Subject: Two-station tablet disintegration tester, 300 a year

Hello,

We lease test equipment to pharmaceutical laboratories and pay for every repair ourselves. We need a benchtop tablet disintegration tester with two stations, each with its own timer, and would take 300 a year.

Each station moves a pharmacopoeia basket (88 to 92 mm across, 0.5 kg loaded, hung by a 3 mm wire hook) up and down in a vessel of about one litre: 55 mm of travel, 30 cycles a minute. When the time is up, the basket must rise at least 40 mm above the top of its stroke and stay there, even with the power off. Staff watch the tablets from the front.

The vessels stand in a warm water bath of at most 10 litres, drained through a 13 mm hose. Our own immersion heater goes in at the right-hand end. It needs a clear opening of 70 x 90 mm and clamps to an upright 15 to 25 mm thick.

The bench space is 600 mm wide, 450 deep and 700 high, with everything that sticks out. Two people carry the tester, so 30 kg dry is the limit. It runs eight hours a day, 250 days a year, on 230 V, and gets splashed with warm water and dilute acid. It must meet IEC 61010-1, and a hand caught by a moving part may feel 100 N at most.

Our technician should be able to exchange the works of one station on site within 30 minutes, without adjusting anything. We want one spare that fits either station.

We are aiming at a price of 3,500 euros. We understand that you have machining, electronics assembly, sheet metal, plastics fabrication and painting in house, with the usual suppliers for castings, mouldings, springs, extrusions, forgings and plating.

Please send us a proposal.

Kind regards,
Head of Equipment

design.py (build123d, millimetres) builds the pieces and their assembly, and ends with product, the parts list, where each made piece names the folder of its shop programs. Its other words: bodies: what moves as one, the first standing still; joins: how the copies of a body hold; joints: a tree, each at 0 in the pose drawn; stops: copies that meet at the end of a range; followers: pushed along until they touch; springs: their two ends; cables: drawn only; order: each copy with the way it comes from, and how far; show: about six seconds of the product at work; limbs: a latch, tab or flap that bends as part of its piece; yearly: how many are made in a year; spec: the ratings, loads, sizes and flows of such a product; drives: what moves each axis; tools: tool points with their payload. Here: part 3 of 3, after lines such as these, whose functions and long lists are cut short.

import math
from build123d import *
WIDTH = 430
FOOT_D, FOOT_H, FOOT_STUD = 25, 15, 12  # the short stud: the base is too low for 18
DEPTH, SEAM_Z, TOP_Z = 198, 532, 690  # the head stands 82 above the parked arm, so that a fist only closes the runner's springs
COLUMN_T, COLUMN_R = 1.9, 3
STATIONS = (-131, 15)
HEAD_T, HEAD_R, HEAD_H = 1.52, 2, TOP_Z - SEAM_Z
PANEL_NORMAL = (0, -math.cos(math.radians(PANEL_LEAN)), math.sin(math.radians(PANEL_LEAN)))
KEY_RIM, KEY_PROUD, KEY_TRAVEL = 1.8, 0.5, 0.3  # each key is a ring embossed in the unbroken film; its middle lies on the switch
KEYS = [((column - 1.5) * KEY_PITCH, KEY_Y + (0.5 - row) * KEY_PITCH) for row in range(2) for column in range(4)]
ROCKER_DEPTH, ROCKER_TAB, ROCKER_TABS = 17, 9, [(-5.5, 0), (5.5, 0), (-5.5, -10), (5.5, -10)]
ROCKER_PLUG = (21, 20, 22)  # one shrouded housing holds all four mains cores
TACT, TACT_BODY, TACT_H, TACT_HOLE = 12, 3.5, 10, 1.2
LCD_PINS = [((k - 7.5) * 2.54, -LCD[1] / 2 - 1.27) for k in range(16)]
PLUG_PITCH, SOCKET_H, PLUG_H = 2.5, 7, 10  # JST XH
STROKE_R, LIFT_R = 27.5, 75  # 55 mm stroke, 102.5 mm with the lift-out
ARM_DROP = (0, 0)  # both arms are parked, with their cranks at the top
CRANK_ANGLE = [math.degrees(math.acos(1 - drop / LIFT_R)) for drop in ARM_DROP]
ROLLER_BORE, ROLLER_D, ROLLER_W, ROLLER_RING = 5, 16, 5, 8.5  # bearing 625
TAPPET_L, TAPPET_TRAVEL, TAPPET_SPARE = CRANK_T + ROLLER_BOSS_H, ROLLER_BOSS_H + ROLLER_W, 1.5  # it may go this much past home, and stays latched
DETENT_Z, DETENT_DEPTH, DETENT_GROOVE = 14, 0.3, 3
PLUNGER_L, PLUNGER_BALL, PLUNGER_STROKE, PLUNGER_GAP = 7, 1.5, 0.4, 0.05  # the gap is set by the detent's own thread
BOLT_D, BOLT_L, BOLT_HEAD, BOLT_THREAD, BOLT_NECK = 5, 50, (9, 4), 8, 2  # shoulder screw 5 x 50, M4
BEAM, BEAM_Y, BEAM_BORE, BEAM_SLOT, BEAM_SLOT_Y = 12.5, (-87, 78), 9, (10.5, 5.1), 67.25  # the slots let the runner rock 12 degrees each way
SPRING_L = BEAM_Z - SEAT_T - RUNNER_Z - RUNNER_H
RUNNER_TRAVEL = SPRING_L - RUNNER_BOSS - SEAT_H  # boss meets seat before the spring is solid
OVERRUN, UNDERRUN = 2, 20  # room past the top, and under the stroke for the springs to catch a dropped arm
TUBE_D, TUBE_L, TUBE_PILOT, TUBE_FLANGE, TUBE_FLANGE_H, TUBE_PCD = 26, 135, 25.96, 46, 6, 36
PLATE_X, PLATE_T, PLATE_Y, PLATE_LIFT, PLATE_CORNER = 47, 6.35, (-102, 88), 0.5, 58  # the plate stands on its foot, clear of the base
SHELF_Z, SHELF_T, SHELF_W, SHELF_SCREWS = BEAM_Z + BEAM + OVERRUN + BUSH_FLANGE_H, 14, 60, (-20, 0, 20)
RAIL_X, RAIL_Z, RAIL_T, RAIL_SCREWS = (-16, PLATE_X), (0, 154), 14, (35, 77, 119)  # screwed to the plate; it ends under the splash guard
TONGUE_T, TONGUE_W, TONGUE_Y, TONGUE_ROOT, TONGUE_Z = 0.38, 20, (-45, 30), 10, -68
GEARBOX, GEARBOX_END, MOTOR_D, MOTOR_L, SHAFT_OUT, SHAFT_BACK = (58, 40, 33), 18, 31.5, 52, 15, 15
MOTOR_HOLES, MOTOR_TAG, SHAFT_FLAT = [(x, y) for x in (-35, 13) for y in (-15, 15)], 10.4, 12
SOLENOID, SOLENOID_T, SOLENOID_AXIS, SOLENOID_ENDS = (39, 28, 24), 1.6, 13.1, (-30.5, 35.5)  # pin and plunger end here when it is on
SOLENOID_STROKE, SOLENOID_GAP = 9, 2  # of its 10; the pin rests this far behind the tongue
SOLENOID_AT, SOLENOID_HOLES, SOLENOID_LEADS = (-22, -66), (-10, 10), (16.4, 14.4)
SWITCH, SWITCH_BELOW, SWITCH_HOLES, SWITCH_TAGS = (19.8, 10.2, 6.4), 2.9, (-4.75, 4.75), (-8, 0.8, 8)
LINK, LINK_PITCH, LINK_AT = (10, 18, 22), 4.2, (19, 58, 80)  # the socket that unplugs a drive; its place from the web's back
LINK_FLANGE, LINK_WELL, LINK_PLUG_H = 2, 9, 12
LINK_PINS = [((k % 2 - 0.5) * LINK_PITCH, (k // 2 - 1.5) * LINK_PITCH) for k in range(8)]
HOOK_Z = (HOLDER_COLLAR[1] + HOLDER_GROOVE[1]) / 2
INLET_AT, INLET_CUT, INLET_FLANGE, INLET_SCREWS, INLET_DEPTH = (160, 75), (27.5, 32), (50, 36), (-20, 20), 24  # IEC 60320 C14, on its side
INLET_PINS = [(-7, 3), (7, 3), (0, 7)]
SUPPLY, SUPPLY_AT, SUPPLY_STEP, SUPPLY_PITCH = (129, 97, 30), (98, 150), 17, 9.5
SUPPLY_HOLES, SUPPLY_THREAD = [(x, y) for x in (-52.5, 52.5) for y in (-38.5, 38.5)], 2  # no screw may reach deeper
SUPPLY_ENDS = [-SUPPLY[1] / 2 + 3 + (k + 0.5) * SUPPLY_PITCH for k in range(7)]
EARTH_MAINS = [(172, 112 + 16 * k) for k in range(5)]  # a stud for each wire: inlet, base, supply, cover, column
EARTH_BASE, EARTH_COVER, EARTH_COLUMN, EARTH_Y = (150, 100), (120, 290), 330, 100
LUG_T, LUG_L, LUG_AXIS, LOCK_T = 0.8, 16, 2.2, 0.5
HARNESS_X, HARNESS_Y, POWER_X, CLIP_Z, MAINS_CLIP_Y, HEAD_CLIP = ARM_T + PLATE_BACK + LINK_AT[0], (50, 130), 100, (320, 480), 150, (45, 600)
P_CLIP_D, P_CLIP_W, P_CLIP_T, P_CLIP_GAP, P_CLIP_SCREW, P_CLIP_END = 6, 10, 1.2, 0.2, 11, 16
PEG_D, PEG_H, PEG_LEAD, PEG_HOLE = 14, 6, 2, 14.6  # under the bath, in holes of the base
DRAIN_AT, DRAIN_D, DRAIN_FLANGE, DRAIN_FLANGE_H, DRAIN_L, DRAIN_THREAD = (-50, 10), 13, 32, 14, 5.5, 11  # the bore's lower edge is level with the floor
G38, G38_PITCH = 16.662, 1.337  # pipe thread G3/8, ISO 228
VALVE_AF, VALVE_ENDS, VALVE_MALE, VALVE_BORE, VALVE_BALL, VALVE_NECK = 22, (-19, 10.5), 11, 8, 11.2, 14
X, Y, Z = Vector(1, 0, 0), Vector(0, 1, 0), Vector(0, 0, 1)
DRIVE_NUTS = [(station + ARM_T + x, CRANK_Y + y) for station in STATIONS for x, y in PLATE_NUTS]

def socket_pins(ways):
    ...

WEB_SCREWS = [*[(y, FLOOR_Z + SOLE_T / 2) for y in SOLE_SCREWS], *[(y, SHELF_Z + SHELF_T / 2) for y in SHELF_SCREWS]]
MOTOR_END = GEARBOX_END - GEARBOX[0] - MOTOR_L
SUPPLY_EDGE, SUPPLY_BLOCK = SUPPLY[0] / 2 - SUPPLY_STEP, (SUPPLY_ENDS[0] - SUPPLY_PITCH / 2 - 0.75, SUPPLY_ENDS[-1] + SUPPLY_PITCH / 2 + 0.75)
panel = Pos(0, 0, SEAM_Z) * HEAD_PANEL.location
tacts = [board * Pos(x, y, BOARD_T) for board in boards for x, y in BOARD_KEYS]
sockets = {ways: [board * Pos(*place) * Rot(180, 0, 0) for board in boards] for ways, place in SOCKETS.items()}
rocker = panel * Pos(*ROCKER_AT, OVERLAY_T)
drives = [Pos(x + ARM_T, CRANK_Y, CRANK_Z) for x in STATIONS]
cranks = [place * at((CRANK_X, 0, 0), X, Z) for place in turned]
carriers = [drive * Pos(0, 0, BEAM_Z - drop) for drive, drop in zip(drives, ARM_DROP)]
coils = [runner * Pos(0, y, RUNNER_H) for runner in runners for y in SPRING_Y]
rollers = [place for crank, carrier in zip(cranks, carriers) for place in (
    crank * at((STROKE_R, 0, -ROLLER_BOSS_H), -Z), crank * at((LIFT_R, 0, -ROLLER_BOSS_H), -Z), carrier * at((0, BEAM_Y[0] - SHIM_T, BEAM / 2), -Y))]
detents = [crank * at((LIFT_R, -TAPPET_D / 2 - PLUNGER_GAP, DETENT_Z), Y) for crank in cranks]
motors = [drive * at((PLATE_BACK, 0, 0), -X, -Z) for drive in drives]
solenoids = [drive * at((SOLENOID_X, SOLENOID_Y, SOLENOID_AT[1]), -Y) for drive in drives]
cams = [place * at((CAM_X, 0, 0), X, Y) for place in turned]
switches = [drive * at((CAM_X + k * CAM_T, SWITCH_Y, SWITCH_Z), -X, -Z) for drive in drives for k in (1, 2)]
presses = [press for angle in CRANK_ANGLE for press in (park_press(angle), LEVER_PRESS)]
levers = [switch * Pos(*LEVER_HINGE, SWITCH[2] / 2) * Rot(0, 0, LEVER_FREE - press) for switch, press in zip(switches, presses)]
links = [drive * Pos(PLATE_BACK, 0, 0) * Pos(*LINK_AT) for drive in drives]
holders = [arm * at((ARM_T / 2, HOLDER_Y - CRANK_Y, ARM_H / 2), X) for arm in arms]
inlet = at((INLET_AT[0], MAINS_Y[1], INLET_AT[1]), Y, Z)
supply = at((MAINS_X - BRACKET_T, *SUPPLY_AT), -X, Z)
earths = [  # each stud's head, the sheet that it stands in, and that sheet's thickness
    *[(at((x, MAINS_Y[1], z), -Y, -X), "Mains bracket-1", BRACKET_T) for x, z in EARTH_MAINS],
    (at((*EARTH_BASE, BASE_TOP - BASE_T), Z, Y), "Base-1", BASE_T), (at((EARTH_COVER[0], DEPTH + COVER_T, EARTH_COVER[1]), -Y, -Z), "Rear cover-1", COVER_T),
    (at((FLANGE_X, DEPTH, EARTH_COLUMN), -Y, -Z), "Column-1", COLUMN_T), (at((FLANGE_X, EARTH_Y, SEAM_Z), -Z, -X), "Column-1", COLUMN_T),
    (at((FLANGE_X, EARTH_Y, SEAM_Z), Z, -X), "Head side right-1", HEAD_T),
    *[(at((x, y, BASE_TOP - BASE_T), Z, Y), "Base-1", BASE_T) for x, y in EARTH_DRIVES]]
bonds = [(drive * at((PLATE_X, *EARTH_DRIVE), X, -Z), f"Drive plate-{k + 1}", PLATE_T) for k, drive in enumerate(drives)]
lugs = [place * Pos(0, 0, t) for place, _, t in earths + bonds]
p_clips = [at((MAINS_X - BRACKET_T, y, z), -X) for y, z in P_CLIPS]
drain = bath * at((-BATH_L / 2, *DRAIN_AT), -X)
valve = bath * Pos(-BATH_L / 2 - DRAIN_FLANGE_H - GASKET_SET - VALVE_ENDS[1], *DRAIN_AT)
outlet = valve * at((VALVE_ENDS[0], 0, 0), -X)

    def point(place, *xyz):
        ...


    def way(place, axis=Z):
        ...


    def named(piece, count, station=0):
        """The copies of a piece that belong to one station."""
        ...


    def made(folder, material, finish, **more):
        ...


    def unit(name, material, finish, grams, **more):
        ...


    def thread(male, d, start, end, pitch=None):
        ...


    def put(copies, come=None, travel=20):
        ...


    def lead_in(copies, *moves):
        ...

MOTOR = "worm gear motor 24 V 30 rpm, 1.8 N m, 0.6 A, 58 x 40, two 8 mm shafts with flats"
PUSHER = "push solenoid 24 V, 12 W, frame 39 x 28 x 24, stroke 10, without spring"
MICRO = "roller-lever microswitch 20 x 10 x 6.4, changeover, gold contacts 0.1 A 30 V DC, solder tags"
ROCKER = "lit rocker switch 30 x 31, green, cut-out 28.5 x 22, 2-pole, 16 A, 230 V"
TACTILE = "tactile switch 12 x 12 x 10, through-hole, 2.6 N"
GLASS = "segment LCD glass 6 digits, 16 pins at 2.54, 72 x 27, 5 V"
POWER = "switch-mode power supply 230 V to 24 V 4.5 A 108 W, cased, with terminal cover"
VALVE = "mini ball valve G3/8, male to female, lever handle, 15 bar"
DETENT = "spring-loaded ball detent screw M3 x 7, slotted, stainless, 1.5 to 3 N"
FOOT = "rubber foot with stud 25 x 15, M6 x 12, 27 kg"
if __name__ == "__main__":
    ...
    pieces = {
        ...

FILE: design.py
        "Heater pad": made("heater_pad", "acrylic", "clear"),
        "Centring disc": made("centring_disc", "acrylic", "clear"),
        "Bath peg": made("bath_peg", "acrylic", "clear"),
        "Drain boss": made("drain_boss", "acrylic", "#d8cfa6 plastic", threads=[thread(False, G38, (0, 0, DRAIN_FLANGE_H - DRAIN_THREAD), (0, 0, DRAIN_FLANGE_H), G38_PITCH)]),
        "Drain gasket": made("drain_gasket", "rubber EPDM", "grey rubber"),
        "Vessel": made("vessel", "copolyester", "clear #b9a3cc"),
        "Rubber foot": unit(FOOT, "rubber", "#8f8d86 rubber", 6.5),
        "Foot stud": unit(FOOT, "zinc steel", "zinc steel", 7, threads=[thread(True, 6, (0, 0, 0), (0, 0, FOOT_STUD))]),
        "Gearbox": unit(MOTOR, "zinc alloy", "zinc alloy", 230, threads=[thread(False, 4, (x, y, 0), (x, y, -6)) for x, y in MOTOR_HOLES]),
        "Motor": unit(MOTOR, "nickel steel", "nickel", 160),
        "Motor shaft": unit(MOTOR, "steel", "steel", 24),
        "Solenoid frame": unit(PUSHER, "zinc steel", "zinc steel", 38, threads=[thread(False, 3, (x, 0, 0), (x, 0, SOLENOID_T)) for x in SOLENOID_HOLES]),
        "Solenoid coil": unit(PUSHER, "copper wire", "black tape", 58),
        "Solenoid plunger": unit(PUSHER, "nickel-plated steel", "steel", 26),
        "Cam switch": unit(MICRO, "pbt", "black plastic", 1.6),
        "Switch lever": unit(MICRO, "stainless steel 301", "stainless steel", 0.25),
        "Detent": unit(DETENT, "stainless steel 303", "stainless steel", 0.29, threads=[thread(True, 3, (0, 0, -PLUNGER_L), (0, 0, 0))]),
        "Detent ball": unit(DETENT, "hardened stainless steel 420", "stainless steel", 0.014),
        "Bush": unit("flanged sintered bush 12 x 18 x 20, flange 24 x 3", "sintered bronze", "bronze", 23),
        "Runner screw": unit("shoulder screw 5 x 50, M4, with a nylon locking patch", "steel 12.9", "blackened steel", 10, threads=[thread(True, 4, (0, 0, -BOLT_NECK), (0, 0, -BOLT_THREAD))]),
        "Cross pin": unit("slotted spring pin ISO 8752 3 x 12, heavy duty, 6.32 kN", "spring steel", "oiled spring steel", 0.39, flexible=True),
        "Shim": unit("shim ring 4 x 8 x 0.5, steel, DIN 988", "steel", "steel", 0.15),
        "Mains switch": unit(ROCKER, "pa66", "black plastic", 12),
        "Mains rocker": unit(ROCKER, "pc", "#0d6b4a plastic", 3),
        "Key switch": unit(TACTILE, "pa66", "black plastic", 0.9),
        "Key plunger": unit(TACTILE, "pa66", "black plastic", 0.26),
        "Display": unit(GLASS, "glass", "#555a52 paint", 13),
        "Display pin": unit(GLASS, "tinned bronze", "tin", 0.09),
        "Power socket": unit("JST XH header, 2 ways, keyed, 3 A", "pa66", "white plastic", 0.3),
        "Power plug": unit("JST XH crimp plug, 2 ways, keyed, 3 A", "pa66", "white plastic", 0.2),
        "Drive socket": unit("JST XH header, 8 ways, keyed, 3 A", "pa66", "white plastic", 1),
        "Drive plug": unit("JST XH crimp plug, 8 ways, keyed, 3 A", "pa66", "white plastic", 0.7),
        "Harness socket": unit("snap-in panel connector, 8 ways at 4.2, crimp pins, keyed, 7 A", "pa66", "white plastic", 4),
        "Harness plug": unit("crimp plug connector, 8 ways at 4.2, keyed, 7 A", "pa66", "white plastic", 3),
        "Rocker plug": unit("shrouded plug connector for a rocker switch, 4 locking 6.3 mm receptacles, keyed, 250 V", "pa66", "black plastic", 8),
        "Mains clip": unit("nylon P-clip 6 mm, 10 wide, M4, black", "pa6", "black plastic", 0.65, flexible=True),
        "Wall pin": unit("weld pin 6 x 12, ISO 13918 UT, steel 4.8, copper plated", "steel", "steel", 2.7),
        "Inlet": unit("IEC appliance inlet C14, 10 A, with fuse T 3.15 A, screwed, 6.3 mm tabs", "pa6", "black plastic", 18),
        "Supply": unit(POWER, "aluminium", "aluminium", 340, threads=[thread(False, 3, (x, y, 0), (x, y, SUPPLY_THREAD)) for x, y in SUPPLY_HOLES]),
        "Terminal cover": unit(POWER, "pc", "clear", 2),
        "Earth lug": unit("earth ring terminal for an M4 stud, crimped, 1.5 mm2", "copper", "tin", 0.8),
        "Lock washer": unit("toothed lock washer DIN 6798 A, 4.3 x 8 x 0.5", "spring steel", "zinc steel", 0.12),
        "Cable clip": unit("self-adhesive cable clip 20 x 20, hinged, for a bundle of 10", "pa66", "white plastic", 1.5),
        "Valve body": unit(VALVE, "brass", "nickel", 68, threads=[thread(True, G38, (VALVE_ENDS[1], 0, 0), (VALVE_ENDS[1] + VALVE_MALE, 0, 0), G38_PITCH), thread(False, G38, (VALVE_ENDS[0], 0, 0), (VALVE_ENDS[0] + 9.5, 0, 0), G38_PITCH)]),
        "Valve handle": unit(VALVE, "aluminium", "#a3161c paint", 7),
        "Hose tail": unit("hose tail G3/8 for 13 mm hose, hexagon 22, nickel-plated brass", "brass", "nickel", 38, threads=[thread(True, G38, (0, 0, 0), (0, 0, -8), G38_PITCH)]),
        "Holder screw": {"bought": "ISO4762 M3x10", "material": "stainless steel 304", "finish": "stainless steel"},
        "Lid screw": {"bought": "ISO7045 M4x20", "material": "stainless steel 304", "finish": "stainless steel"},

        **{name: {"bought": size} for size, names in {
            "BEARING 625": ("Roller inner ring", "Roller"), "BEARING 6804": ("Bearing inner ring", "Bearing outer ring"),
            "ISO7089 M3": ("Setting washer",), "ISO7089 M4": ("Motor washer", "Clip washer"), "ISO7089 M5": ("Plate washer",), "ISO4032 M4": ("Earth nut",),
            "CLINCH M5": ("Column nut", "Plate nut"), "CLINCH M4": ("Head nut", "Cover nut", "Mains nut", "Clip nut"), "CLINCH M3": ("Inlet nut",),
            "STANDOFF M3x10": ("Standoff",), "STUD M4x10": ("Earth stud",), "STUD M4x16": ("Drive stud",),
            "ISO7380 M5x8": ("Column screw",), "ISO7380 M4x6": ("Head screw", "Cover screw"), "ISO7380 M4x8": ("Mains screw",), "ISO7380 M3x5": ("Tongue screw",),
            "ISO7380 M4x12": ("Motor screw",), "ISO4762 M5x12": ("Arm screw",), "ISO4762 M5x16": ("Edge screw",), "ISO4762 M5x20": ("Plate screw",),
            "ISO4762 M4x16": ("Rail screw", "Tube screw", "Bearing screw"), "ISO4762 M2x16": ("Switch screw",),
            "ISO7045 M4x8": ("Clip screw",), "ISO7045 M3x8": ("Setting screw", "Frame screw"), "ISO7045 M3x6": ("Board screw", "Bracket screw", "Plug bracket screw"), "ISO7045 M3x4": ("Solenoid screw", "Supply screw"),
            "ISO10642 M4x20": ("Sunk screw",), "ISO10642 M3x8": ("Inlet screw",), "ISO4026 M5x6": ("Crank set screw",), "ISO4026 M3x6": ("Cam set screw",)}.items() for name in names},
    }

    bodies = {"frame": ["Base-1"], "valve": ["Valve handle-1"], "rocker": ["Mains rocker-1"]}
    joints = [
        {"name": "drain", "type": "hinge", "on": "frame", "moves": "valve", "at": point(valve), "axis": [0, 0, 1], "range": [0, 90], "holds_by": ["Valve handle-1", "Valve body-1"]},
        {"name": "mains", "type": "hinge", "on": "frame", "moves": "rocker", "at": point(rocker, 0, 0, 2), "axis": [-1, 0, 0], "range": [0, 16], "holds_by": ["Mains rocker-1", "Mains switch-1"]}]
    studs = named("Earth stud", len(earths)) + named("Drive stud", len(bonds))
    joins = [
        *[[boss, "Base-1", "weld"] for boss in named("Foot boss", 4)],  # fillet welds
        *[[side, "Head shell-1", "weld"] for side in ("Head side left-1", "Head side right-1")],  # TIG, ground flush
        *[[nut, "Column-1", "press"] for nut in named("Column nut", 4) + named("Cover nut", 6)],
        *[[nut, f"Head side {side}-1", "press"] for k, side in enumerate(("left", "right")) for nut in (*named("Head nut", 2, k), f"Cover nut-{7 + k}")],
        *[[nut, "Mains bracket-1", "press"] for nut in named("Mains nut", 2) + named("Inlet nut", 2) + named("Clip nut", 2)],
        *[[nut, "Base-1", "press"] for nut in named("Plate nut", len(DRIVE_NUTS))],
        *[[pin, "Column-1", "weld"] for pin in named("Wall pin", 4)],  # capacitor discharge, set by a template in the slot; no mark outside; masked from the powder
        *[[stud, sheet, "press"] for stud, (_, sheet, _) in zip(studs, earths + bonds)],  # masked from the powder round each stud
        *[[post, "Head shell-1", "press"] for post in named("Standoff", 12)],
        *[[piece, "Column-1", "glue"] for piece in named("Splash guard", 2) + named("Cable clip", 4)],
        *[[clip, "Head shell-1", "glue"] for clip in named("Cable clip", 4, 1)], ["Cable clip-9", "Head side right-1", "glue"],
        *[[pane, "Overlay-1", "glue"] for pane in named("Display window", 2)],
        ["Overlay-1", "Head shell-1", "glue"], ["Document pocket-1", "Head side left-1", "glue"], ["Pocket front-1", "Document pocket-1", "glue"],
        ["Mains switch-1", "Head shell-1", "snap"], ["Rocker plug-1", "Mains switch-1", "press"],
        *[[piece, "Tub-1", "glue"] for piece in ("Bath end-1", "Drain end-1", "Ledge-1", "Ledge-2", *named("Centring disc", 2), *named("Bath peg", 2))],  # two-part acrylic cement, on annealed pieces
        ["Heater post-1", "Bath end-1", "glue"], ["Heater pad-1", "Heater post-1", "glue"], ["Drain boss-1", "Drain end-1", "glue"],
        ["Tub-1", "Base-1", "rests"], ["Vessel-1", "Tub-1", "rests"], ["Vessel-2", "Tub-1", "rests"]]

    def earthing(n, *then):
        come = Vector(*way(lugs[n - 1])) * 18
        return [lead_in([studs[n - 1]], -come), *[lead_in([f"{piece}-{n}"], come * 2 / 3, *then) for piece in ("Earth lug", "Lock washer", "Earth nut")]]

    stops, followers, limbs, springs, motion, builds = [], [], [], [], [], {}
    for k, side in enumerate(("left", "right")):
        def one(piece):
            return f"{piece}-{k + 1}"

        def some(piece, count):
            return named(piece, count, k)

        inner, outer, axles = some("Roller inner ring", 3), some("Roller", 3), some("Roller axle", 3)
        pins, seats, bolts = some("Display pin", len(LCD_PINS)), some("Spring seat", 2), some("Runner screw", 2)
        travel = [ARM_DROP[k] - LIFT_R - STROKE_R - UNDERRUN, ARM_DROP[k] + OVERRUN]
        bodies |= {
            f"{side} crank": [one("Crank"), one("Motor shaft"), one("Bearing inner ring"), one("Crank set screw"), one("Detent"), inner[0], axles[0], one("Cam disc"), one("Cam set screw")],
            f"{side} arm": [one("Carrier rod"), one("Beam"), one("Cross pin"), one("Shim"), inner[2], axles[2], one("Arm"), *some("Arm screw", 2), one("Basket holder"), one("Holder screw"), *seats],
            f"{side} runner": [one("Runner"), *bolts, *some("Runner spring", 2)],
            f"{side} tappet": [one("Tappet"), inner[1], axles[1]], f"{side} detent": [one("Detent ball")], f"{side} solenoid": [one("Solenoid plunger")]}
        joints += [
            {"name": f"{side} crank", "type": "hinge", "on": "frame", "moves": f"{side} crank", "at": point(cranks[k]), "axis": [-1, 0, 0]},
            {"name": f"{side} arm", "type": "slide", "on": "frame", "moves": f"{side} arm", "at": point(drives[k], 0, 0, SHELF_Z + TUBE_L / 2), "axis": [0, 0, 1], "range": travel},
            {"name": f"{side} runner", "type": "slide", "on": f"{side} arm", "moves": f"{side} runner", "at": point(carriers[k], 0, 0, BEAM / 2), "axis": [0, 0, 1], "range": [0, RUNNER_TRAVEL]},  # a roller under one end lifts that end alone
            {"name": f"{side} tappet", "type": "slide", "on": f"{side} crank", "moves": f"{side} tappet", "at": point(cranks[k], LIFT_R, 0, DETENT_Z), "axis": [1, 0, 0], "range": [0, TAPPET_TRAVEL + TAPPET_SPARE]},
            {"name": f"{side} detent", "type": "slide", "on": f"{side} crank", "moves": f"{side} detent", "at": point(detents[k]), "axis": way(detents[k], -Z), "range": [0, PLUNGER_STROKE - PLUNGER_GAP]},
            {"name": f"{side} solenoid", "type": "slide", "on": "frame", "moves": f"{side} solenoid", "at": point(solenoids[k], 0, 0, SOLENOID_AXIS), "axis": [-1, 0, 0], "range": [0, SOLENOID_STROKE]}]
        for n, (job, carrier) in enumerate((("stroke", "crank"), ("lift", "tappet"), ("guide", "arm"))):
            bodies[f"{side} {job} roller"] = [outer[n]]
            joints.append({"name": f"{side} {job} roller", "type": "hinge", "on": f"{side} {carrier}", "moves": f"{side} {job} roller", "at": point(rollers[3 * k + n], 0, 0, ROLLER_W / 2), "axis": way(rollers[3 * k + n])})
        for n, job in enumerate(("park", "timing")):
            name, lever = f"{side} {job} switch", some("Switch lever", 2)[n]
            bodies[name] = [lever]
            joints.append({"name": name, "type": "hinge", "on": "frame", "moves": name, "at": point(levers[2 * k + n]), "axis": [1, 0, 0], "range": [-presses[2 * k + n], 10.5 - presses[2 * k + n]]})
            followers.append({"joint": name, "between": [lever, one("Cam disc")], "toward": -1})
        for n, plunger in enumerate(some("Key plunger", len(KEYS))):  # pressed through the overlay
            name = f"{side} key {n + 1}"
            bodies[name] = [plunger]
            joints.append({"name": name, "type": "slide", "on": "frame", "moves": name, "at": point(tacts[len(KEYS) * k + n], 0, 0, TACT_BODY), "axis": way(panel, -Z), "range": [0, KEY_TRAVEL]})
        limbs.append({"name": f"{side} tongue", "of": one("Tongue"), "box": [[TONGUE_Y[0] - 1, -TONGUE_W, -1], [TONGUE_ROOT, TONGUE_W, 1]],
                      "at": point(drives[k], PLATE_X, TONGUE_ROOT, TONGUE_Z), "axis": [0, 0, -1], "range": [0, 13.2]})
        followers += [
            {"joint": f"{side} tongue", "between": [f"{side} tongue", one("Solenoid plunger")], "toward": -1},
            {"joint": f"{side} tappet", "between": [one("Tappet"), f"{side} tongue"], "pushed": True},
            {"joint": f"{side} tappet", "between": [axles[1], one("Reset wedge")], "pushed": True},
            {"joint": f"{side} detent", "between": [one("Detent ball"), one("Tappet")], "toward": -1},
            {"joint": f"{side} arm", "between": [one("Runner"), outer[1], outer[0]], "toward": -1}]
        springs += [{"copy": spring, "from": [f"{side} runner", point(coil)], "to": [f"{side} arm", point(coil, 0, 0, SPRING_L)]} for spring, coil in zip(some("Runner spring", 2), coils[2 * k:])]
        stops += [
            {"joint": f"{side} arm", "at": travel[0], "between": [outer[2], one("Guide rail")]}, {"joint": f"{side} arm", "at": travel[1], "between": [one("Beam"), some("Bush", 2)[0]]},
            {"joint": f"{side} runner", "at": 0, "between": [bolts[0], one("Beam")]}, {"joint": f"{side} runner", "at": RUNNER_TRAVEL, "between": [one("Runner"), seats[0]]},
            {"joint": f"{side} tappet", "at": 0, "between": [one("Tappet"), one("Crank")]}, {"joint": f"{side} tappet", "at": TAPPET_TRAVEL + TAPPET_SPARE, "between": [outer[1], one("Crank")]},
            {"joint": f"{side} solenoid", "at": 0, "between": [one("Solenoid plunger"), one("Solenoid bracket")]}]
        motion += [
            {"joint": f"{side} crank", "by": [one("Gearbox"), one("Motor shaft")], "rated": 1.8, "peak": 2.1, "speed": 180, "brake": False},  # the bridge limits the current to 0.69 A; the worm holds
            {"joint": f"{side} solenoid", "by": [one("Solenoid frame"), one("Solenoid plunger")], "rated": 3, "peak": 30, "speed": 300, "brake": False}]
        joins += [
            *[[bush, one("Guide tube"), "press"] for bush in some("Bush", 2)], [one("Cross pin"), one("Beam"), "press"],
            [one("Bearing outer ring"), one("Bearing bracket"), "press"], [one("Bearing inner ring"), one("Crank"), "glue"],  # retaining compound
            [one("Harness socket"), one("Plug bracket"), "snap"], *[[one(f"{kind} plug"), one(f"{kind} socket"), "press"] for kind in ("Power", "Drive", "Harness")],
            *[[screw, one(seat), "glue"] for screw, seat in (  # thread locker on all that turns or shakes
                (one("Detent"), "Crank"), (one("Crank set screw"), "Crank"), (one("Cam set screw"), "Cam disc"), *zip(axles, ("Crank", "Tappet", "Beam")),
                *[(screw, "Carrier rod") for screw in some("Arm screw", 2)], (one("Holder screw"), "Basket holder"))],
            *[[pin, one("Display"), "glue"] for pin in pins],  # the clips are cemented on the glass
            [one("Display"), one("Display frame"), "glue"],  # double-sided tape on both ledges
            *[[part, one("Timer board"), "solder"] for part in (*some("Key switch", 8), *pins, one("Power socket"), one("Drive socket"))]]
        flank, out = way(cranks[k], -Y), PANEL_NORMAL
        inward = [-v for v in out]
        builds[f"{side} board"] = {"group": f"{side} board", "steps": [
            put(one("Timer board")), put(some("Key switch", 8) + some("Key plunger", 8), out), put(one("Power socket"), inward), put(one("Drive socket"), inward),
            put(one("Display frame"), out), put(some("Frame screw", 2), inward), put([one("Display"), *pins], out)]}
        builds[f"{side} drive"] = {"group": f"{side} drive", "steps": [
            put(one("Drive plate")), *earthing(len(earths) + k + 1), put(one("Drive foot"), -X), put(one("Shelf"), -X), put(some("Edge screw", len(WEB_SCREWS)), X),
            put([one("Gearbox"), one("Motor"), one("Motor shaft")], X, 40), put(some("Motor washer", 4), -X), put(some("Motor screw", 4), -X),
            put(one("Tongue"), -X), put(some("Tongue screw", 2), -X),
            {"group": f"{side} bearing", "steps": [put(one("Bearing bracket")), put([one("Bearing inner ring"), one("Bearing outer ring")], X)]},
            {"group": f"{side} crank", "steps": [
                put(one("Crank")), put(one("Crank set screw"), flank), put(one("Tappet"), X, 30), put([one("Detent"), one("Detent ball")], flank),
                put([inner[0], outer[0]], -X), put(axles[0], -X), put([inner[1], outer[1]], -X), put(axles[1], -X)]},
            put(f"@{side} bearing", -X, 30), put(f"@{side} crank", -X, 85), put(some("Bearing screw", 2), X),  # the hub centres the bracket on the shaft; then all is tightened
            {"group": f"{side} pusher", "steps": [put(one("Solenoid bracket")), put([one("Solenoid frame"), one("Solenoid coil"), one("Solenoid plunger")], -Y, 30), put(some("Solenoid screw", 2), Y)]},
            put(f"@{side} pusher", X, 30), put(some("Bracket screw", 2), X), put(one("Switch bracket"), X), put(some("Setting washer", 2), X), put(some("Setting screw", 2), X),
            put(one("Plug bracket"), X), put(some("Plug bracket screw", 2), X), put(one("Harness socket"), Z, 30),
            put(one("Reset wedge"), -X, 40), put(some("Sunk screw", 2), -Z),
            {"group": f"{side} guide", "steps": [put(one("Guide tube")), put(some("Bush", 2)[0], -Z), put(some("Bush", 2)[1], Z)]},
            put(f"@{side} guide", Z, 25), put(some("Tube screw", 4), Z),
            {"group": f"{side} beam", "steps": [
                put(one("Runner")), put(some("Runner spring", 2), Z), put(seats, Z), put(one("Beam"), Z), put(bolts, Z, 65),
                put(one("Shim"), -Y), put([inner[2], outer[2]], -Y), put(axles[2], -Y)]},
            put(f"@{side} beam", -X, 40), put(one("Carrier rod"), Z, 190), put(one("Cross pin"), -X),
            put(one("Guide rail"), -Y), put(some("Rail screw", len(RAIL_SCREWS)), X),
            put(one("Arm"), -X), put(some("Arm screw", 2), -X),
            put(one("Cam disc"), X), put(one("Cam set screw"), way(cams[k], X)),
            *[lead_in(list(pair), 6 * Y, 30 * X) for pair in zip(some("Cam switch", 2), some("Switch lever", 2))], put(some("Switch screw", 2), X)]}

    def through_rear(copies, first, inward):
        return lead_in(copies, first, inward * 45, Y * 220)

    order = [
        put("Base-1"), put(named("Foot boss", 4), -Z), put(named("Plate nut", len(DRIVE_NUTS)), -Z), *earthing(6), *earthing(11), *earthing(12),
        put(named("Rubber foot", 4) + named("Foot stud", 4), -Z),
        {"group": "column", "steps": [
            put("Column-1"), put(named("Wall pin", 4), Y), put(named("Column nut", 4), Z), through_rear(named("Cover nut", 3), -10 * Y, X), through_rear(named("Cover nut", 3, 1), -10 * Y, -X),
            *earthing(8, -45 * X, 220 * Y), *earthing(9, -45 * X, 220 * Y),
            put(named("Splash guard", 2), Y), put(named("Cable clip", 2), Y), lead_in(named("Cable clip", 2, 1), -45 * X, 220 * Y)]},
        put("@column", Z, 40), put(named("Column screw", 4), -Z),
        builds["left drive"], put("@left drive", Y, 320), put(named("Plate washer", 3), Z, 220), put(named("Plate screw", 3), Z, 220),
        builds["right drive"], put("@right drive", Y, 320), put(named("Plate washer", 3, 1), Z, 220), put(named("Plate screw", 3, 1), Z, 220),
        put(named("Basket holder", 2), X), put(named("Holder screw", 2), -X),
        {"group": "mains", "steps": [
            put("Mains bracket-1"), put(named("Mains nut", 2), Z), put(named("Inlet nut", 2), -Y), put(named("Clip nut", 2), X),
            *[step for n in range(len(EARTH_MAINS)) for step in earthing(n + 1)], put("Inlet-1", Y, 40), put(named("Inlet screw", 2), Y),
            put(["Supply-1", "Terminal cover-1"], -X), put(named("Supply screw", 4), X), *[put(named(piece, 2), -X) for piece in ("Mains clip", "Clip washer", "Clip screw")]]},
        put("@mains", Y, 170), put(named("Mains screw", 2), -Z),
        {"group": "head", "steps": [
            put("Head shell-1"), put(named("Standoff", 12), out),
            {"group": "left cheek", "steps": [put("Head side left-1"), put(named("Head nut", 2), Z), put("Cover nut-7", -Y)]}, put("@left cheek", -X, 40),
            {"group": "right cheek", "steps": [put("Head side right-1"), put(named("Head nut", 2, 1), Z), put("Cover nut-8", -Y)]}, put("@right cheek", X, 40),
            *earthing(10, -45 * X, 220 * Y),
            put("Overlay-1", out), put(named("Display window", 2), inward), put("Document pocket-1", -X), put("Pocket front-1", -X), put(["Mains switch-1", "Mains rocker-1"], out, 40),
            put(named("Cable clip", 4, 1), -Z), lead_in(["Cable clip-9"], -45 * X, 220 * Y),
            builds["left board"], put("@left board", inward, 30), builds["right board"], put("@right board", inward, 30), put(named("Board screw", 12), inward), put(named("Drive plug", 2), inward)]},
        put("@head", Z, 140), through_rear(named("Head screw", 2), -15 * Z, X), through_rear(named("Head screw", 2, 1), -15 * Z, -X),
        *[lead_in(plugs, Vector(*come) * 20, 220 * Y) for plugs, come in ((named("Power plug", 2), inward), (["Rocker plug-1"], inward), (named("Harness plug", 2), Z))],
        {"group": "cover", "steps": [put("Rear cover-1"), *earthing(7)]}, put("@cover", Y, 30), put(named("Cover screw", 8), Y),
        {"group": "bath", "steps": [
            put("Tub-1"), put(named("Centring disc", 2), Z), put(named("Bath peg", 2), -Z), put("Bath end-1", X), put("Drain end-1", -X), put(named("Ledge", 2), Z), put("Heater post-1", X), put("Heater pad-1", Z),
            {"group": "drain", "steps": [put("Drain boss-1"), put("Drain gasket-1", -X), put(["Valve body-1", "Valve handle-1"], -X), put("Drain gasket-2", -X), put("Hose tail-1", -X)]},
            put("@drain", -X),  # cemented with the valve tight in it, so that the handle stands upright
            put("Lid-1", Z, 60), put(named("Lid screw", 6), Z, 25)]},
        lead_in(["@bath"], (PEG_H + 2) * Z, -200 * Y), put(named("Vessel", 2), Z, 165)]

    def wire(d, colour, *points):
        """A wire along straight runs, with each corner rounded to four diameters."""
        points = [Vector(*p) for p in points]
        ways = [(b - a).normalized() for a, b in zip(points, points[1:])]
        through = [(points[0], ways[0])]
        for corner, before, after in zip(points[1:], ways, ways[1:]):
            reach = max(4 * d * math.tan(math.radians(before.get_angle(after)) / 2), 2)
            through += [(corner - before * reach, before), (corner + after * reach, after)]
        return {"d": d, "finish": f"{colour} plastic", "through": [["frame", list(p), list(w)] for p, w in (*through, (points[-1], ways[-1]))]}

    def lug_lead(n, free=16):
        return [point(lugs[n], LUG_L + run, 0, LUG_AXIS) for run in (0, free)]

    def supply_lead(n, rise):
        return [point(supply, SUPPLY_EDGE + SUPPLY_STEP / 2 + 3.3 + run, SUPPLY_ENDS[n], SUPPLY[2] - 11.5) for run in (0, rise)]

    def inlet_lead(n, free):
        return [point(inlet, *INLET_PINS[n], -INLET_DEPTH - run) for run in (8, 8 + free)]

    def plug_lead(ways, station, n, free):
        return [point(sockets[ways][station], *socket_pins(ways)[n], PLUG_H + run) for run in (0, free)]

    # Rails and circuits
    #   230 V 0.5 A: fused inlet > both poles of the rocker > supply terminals L and N. Each core is double-insulated, held by a screwed clip
    #     next to inlet and supply, and locked in the rocker's shrouded plug: none that comes off reaches a drive or a board.
    #   Earth: inlet > mains bracket > base > both drive plates; bracket > supply, cover and column > head. Each wire has its own lugs, washers and nuts.
    #   24 V 4.5 A, trimmed to 26 V: supply > power plug J1 of each timer board, fuse 2 A. 5 V 20 mA: regulator on each board > controller, display, keys, buzzer.
    #   Drive plug J2 of each board > harness plug on its drive: 1, 2 motor (0.6 A; bridge U3); 3, 4 solenoid (0.5 A; Q1); 5, 6 park switch; 7, 8 timing switch.
    #   The bridge itself holds the motor's current under 0.69 A (2.1 N m; 4.6 W in a stalled winding); a 0.8 A fuse opens if it fails short.
    #     It mirrors the winding's current, also while it chops, at 3.6 V an ampere: 1.6 V at most in a steady lift, 2.5 V stalled. After 0.1 s over 2.2 V the controller backs the crank off.
    #   The controller times each turn by the park switch and pulses the bridge, between drive and brake, to hold 30 a minute.
    #     After the lift-out it times the crank from that switch's edge and brakes it at the top; over 25 degrees off, the lift falls under 40 mm.
    #   The stop key's contact cuts the bridge by wire, past the controller, which then leaves motor and solenoid off. Only a second press lifts the basket out.
    #   The rocker cuts all drives. The controller's program is not part of this design
    MAINS_WIRE, EARTH_WIRE, POWER_WIRE, DRIVE_WIRE = 2.8, 2.2, 1.7, 1.4
    cables = []
    for n, colour in enumerate(("brown", "blue")):
        for switched in (0, 1):
            x, y = WIDTH / 2 - COLUMN_T - 5 - 4 * switched, 4 * n - 2
            held = Vector(*point(p_clips[switched], (n - 0.5) * MAINS_WIRE, 0, P_CLIP_D / 2 + P_CLIP_T))
            start = [*supply_lead(n, 12), held - 12 * Z] if switched else [*inlet_lead(n, 13.5 - n), held - (26 - 11 * n) * Z]
            up_column = [(held.X, held.Y, 275), (x, MAINS_CLIP_Y + y, CLIP_Z[0] - 20), (x, MAINS_CLIP_Y + y, SEAM_Z - 37), (x - 35, MAINS_CLIP_Y + y, SEAM_Z - 17), (x - 35, MAINS_CLIP_Y + y, SEAM_Z + 23)]
            tab = [point(rocker, *ROCKER_TABS[2 * switched + n], -ROCKER_DEPTH - ROCKER_PLUG[2] - run) for run in (16, 0)]
            cables.append(wire(MAINS_WIRE, colour, *start, *up_column, *[(x, HEAD_CLIP[0] + y, HEAD_CLIP[1] + z) for z in (-22, 24)], *tab))
    way_out = [lug_lead(n, 18)[1] for n in range(len(EARTH_MAINS))]
    cables += [wire(EARTH_WIRE, "#9bb82a", *run) for run in (
        [*inlet_lead(2, 22), (way_out[0][0], *inlet_lead(2, 22)[1][1:]), *lug_lead(0, 18)[::-1]],
        [*lug_lead(1, 18), (way_out[1][0], 138, way_out[1][2]), *lug_lead(5, 22)[::-1]],
        [*lug_lead(2, 18), (142, 160, 170), (142, 160, 245), *supply_lead(2, 35)[::-1]],
        [*lug_lead(3, 18), (132, 135, 190), (EARTH_COVER[0], 135, 220), *lug_lead(6, 20)[::-1]],
        [*lug_lead(4, 18), (way_out[4][0], 185, 280), *lug_lead(7, 16)[::-1]],
        [*lug_lead(8, 20), Vector(*lug_lead(8, 20)[1]) + 28 * Y, Vector(*lug_lead(9, 42)[1]) + 28 * Y, *lug_lead(9, 42)[::-1]],
        *[[*lug_lead(10 + k, 17), *lug_lead(12 + k, 14)[::-1]] for k in range(2)])]
    for k, station in enumerate(STATIONS):
        for n, colour in enumerate(("red", "black")):
            x, y = POWER_X + 3 * n - 1.5, COLUMN_T + 5.5 + 3 * k
            cables.append(wire(POWER_WIRE, colour, *supply_lead(5 - 2 * n + k, 60), (x, y, 285), (x, y, SEAM_Z + 48), *plug_lead(2, k, n, 40)[::-1]))
        ends = [  # from each terminal of the drive to the level at which it passes under the socket
            *[[*[point(motors[k], MOTOR_END - run, y, -GEARBOX[2] / 2) for run in (8, rise)], *[point(motors[k], x, side_by, -GEARBOX[2] / 2) for x in (MOTOR_END - rise, level)]]
              for y, rise, side_by, level in ((-MOTOR_TAG, 20, -26, -46), (MOTOR_TAG, 24, -30, -49))],
            *[[*[point(switch, SWITCH_TAGS[tag], -SWITCH_BELOW - run, SWITCH[2] / 2) for run in (6.4, out_by)], point(switch, -rise, -SWITCH_BELOW - out_by, SWITCH[2] / 2)]
              for switch, rise in zip(switches[2 * k:2 * k + 2], (33, 28)) for tag, out_by in ((0, 16), (2, 20))],
            *[[point(solenoids[k], x, run, SOLENOID_AXIS) for run in (20, 34)] for x in SOLENOID_LEADS[::-1]]]
        for n, (end, pin, colour) in enumerate(zip(ends, (0, 1, 4, 5, 6, 7, 2, 3), ("red", "black", "white", "grey", "yellow", "grey", "orange", "black"))):
            below, above = (point(links[k], *LINK_PINS[n], z) for z in (-LINK[2], LINK_FLANGE + LINK_PLUG_H))
            x, z = station + HARNESS_X + 2 * (n % 4) - 3, TOP_Z - HEAD_T - 8.5 + 3 * (n // 4)
            cables += [wire(DRIVE_WIRE, colour, *end, (*below[:2], end[-1][2]), below),
                       wire(DRIVE_WIRE, colour, above, (*above[:2], above[2] + 30), (x, above[1], z), (x, HARNESS_Y[0] - 15, z), *plug_lead(8, k, pin, 14)[::-1])]

    def cranked(angle):
        return {f"{side} crank": angle - start for side, start in zip(("left", "right"), CRANK_ANGLE)}

    show = [
        {"move": {"left key 6": KEY_TRAVEL, "right key 6": KEY_TRAVEL}, "seconds": 0.1},
        {"move": {"left key 6": 0, "right key 6": 0, **cranked(820)}, "seconds": 4.5, "steady": True},
        {"move": {"left solenoid": SOLENOID_STROKE, "right solenoid": SOLENOID_STROKE, **cranked(860)}, "seconds": 0.25, "steady": True},
        {"move": cranked(970), "seconds": 0.6, "steady": True},
        {"move": {"left solenoid": 0, "right solenoid": 0, "left crank": 1080, "right crank": 1080}, "seconds": 0.7, "steady": True}]

product = {
    "name": "Two-station tablet disintegration tester",
    "yearly": 300,
    "pieces": pieces, "bodies": bodies, "joins": joins, "joints": joints, "stops": stops, "limbs": limbs, "followers": followers, "springs": springs,
    "drives": motion, "cables": cables, "order": order,
    "tools": [{"on": f"Basket holder-{k + 1}", "at": point(place, 0, 0, HOOK_Z), "payload_kg": 0.5} for k, place in enumerate(holders)],
    "show": show,
    "spec": {"grams": 29000, "volts": 230, "watts": 60,
             "work": [{"drive": f"{side} crank", "by": "motor", "out": f"{side} arm", "travel": 2 * STROKE_R, "newtons": 10, "rated": 1800} for side in ("left", "right")],
             "loads": [{"on": holder, "newtons": 10, "way": [0, 0, -1]} for holder in named("Basket holder", 2)],
             "flows": [{"of": "water", "bar": 0.02, "in": point(drain, 0, 0, 1 - DRAIN_L), "out": point(outlet, 0, 0, 34), "open": {"drain": 90}, "shut": {"drain": 0}, "bore": 6}]},
} if __name__ == "__main__" else None
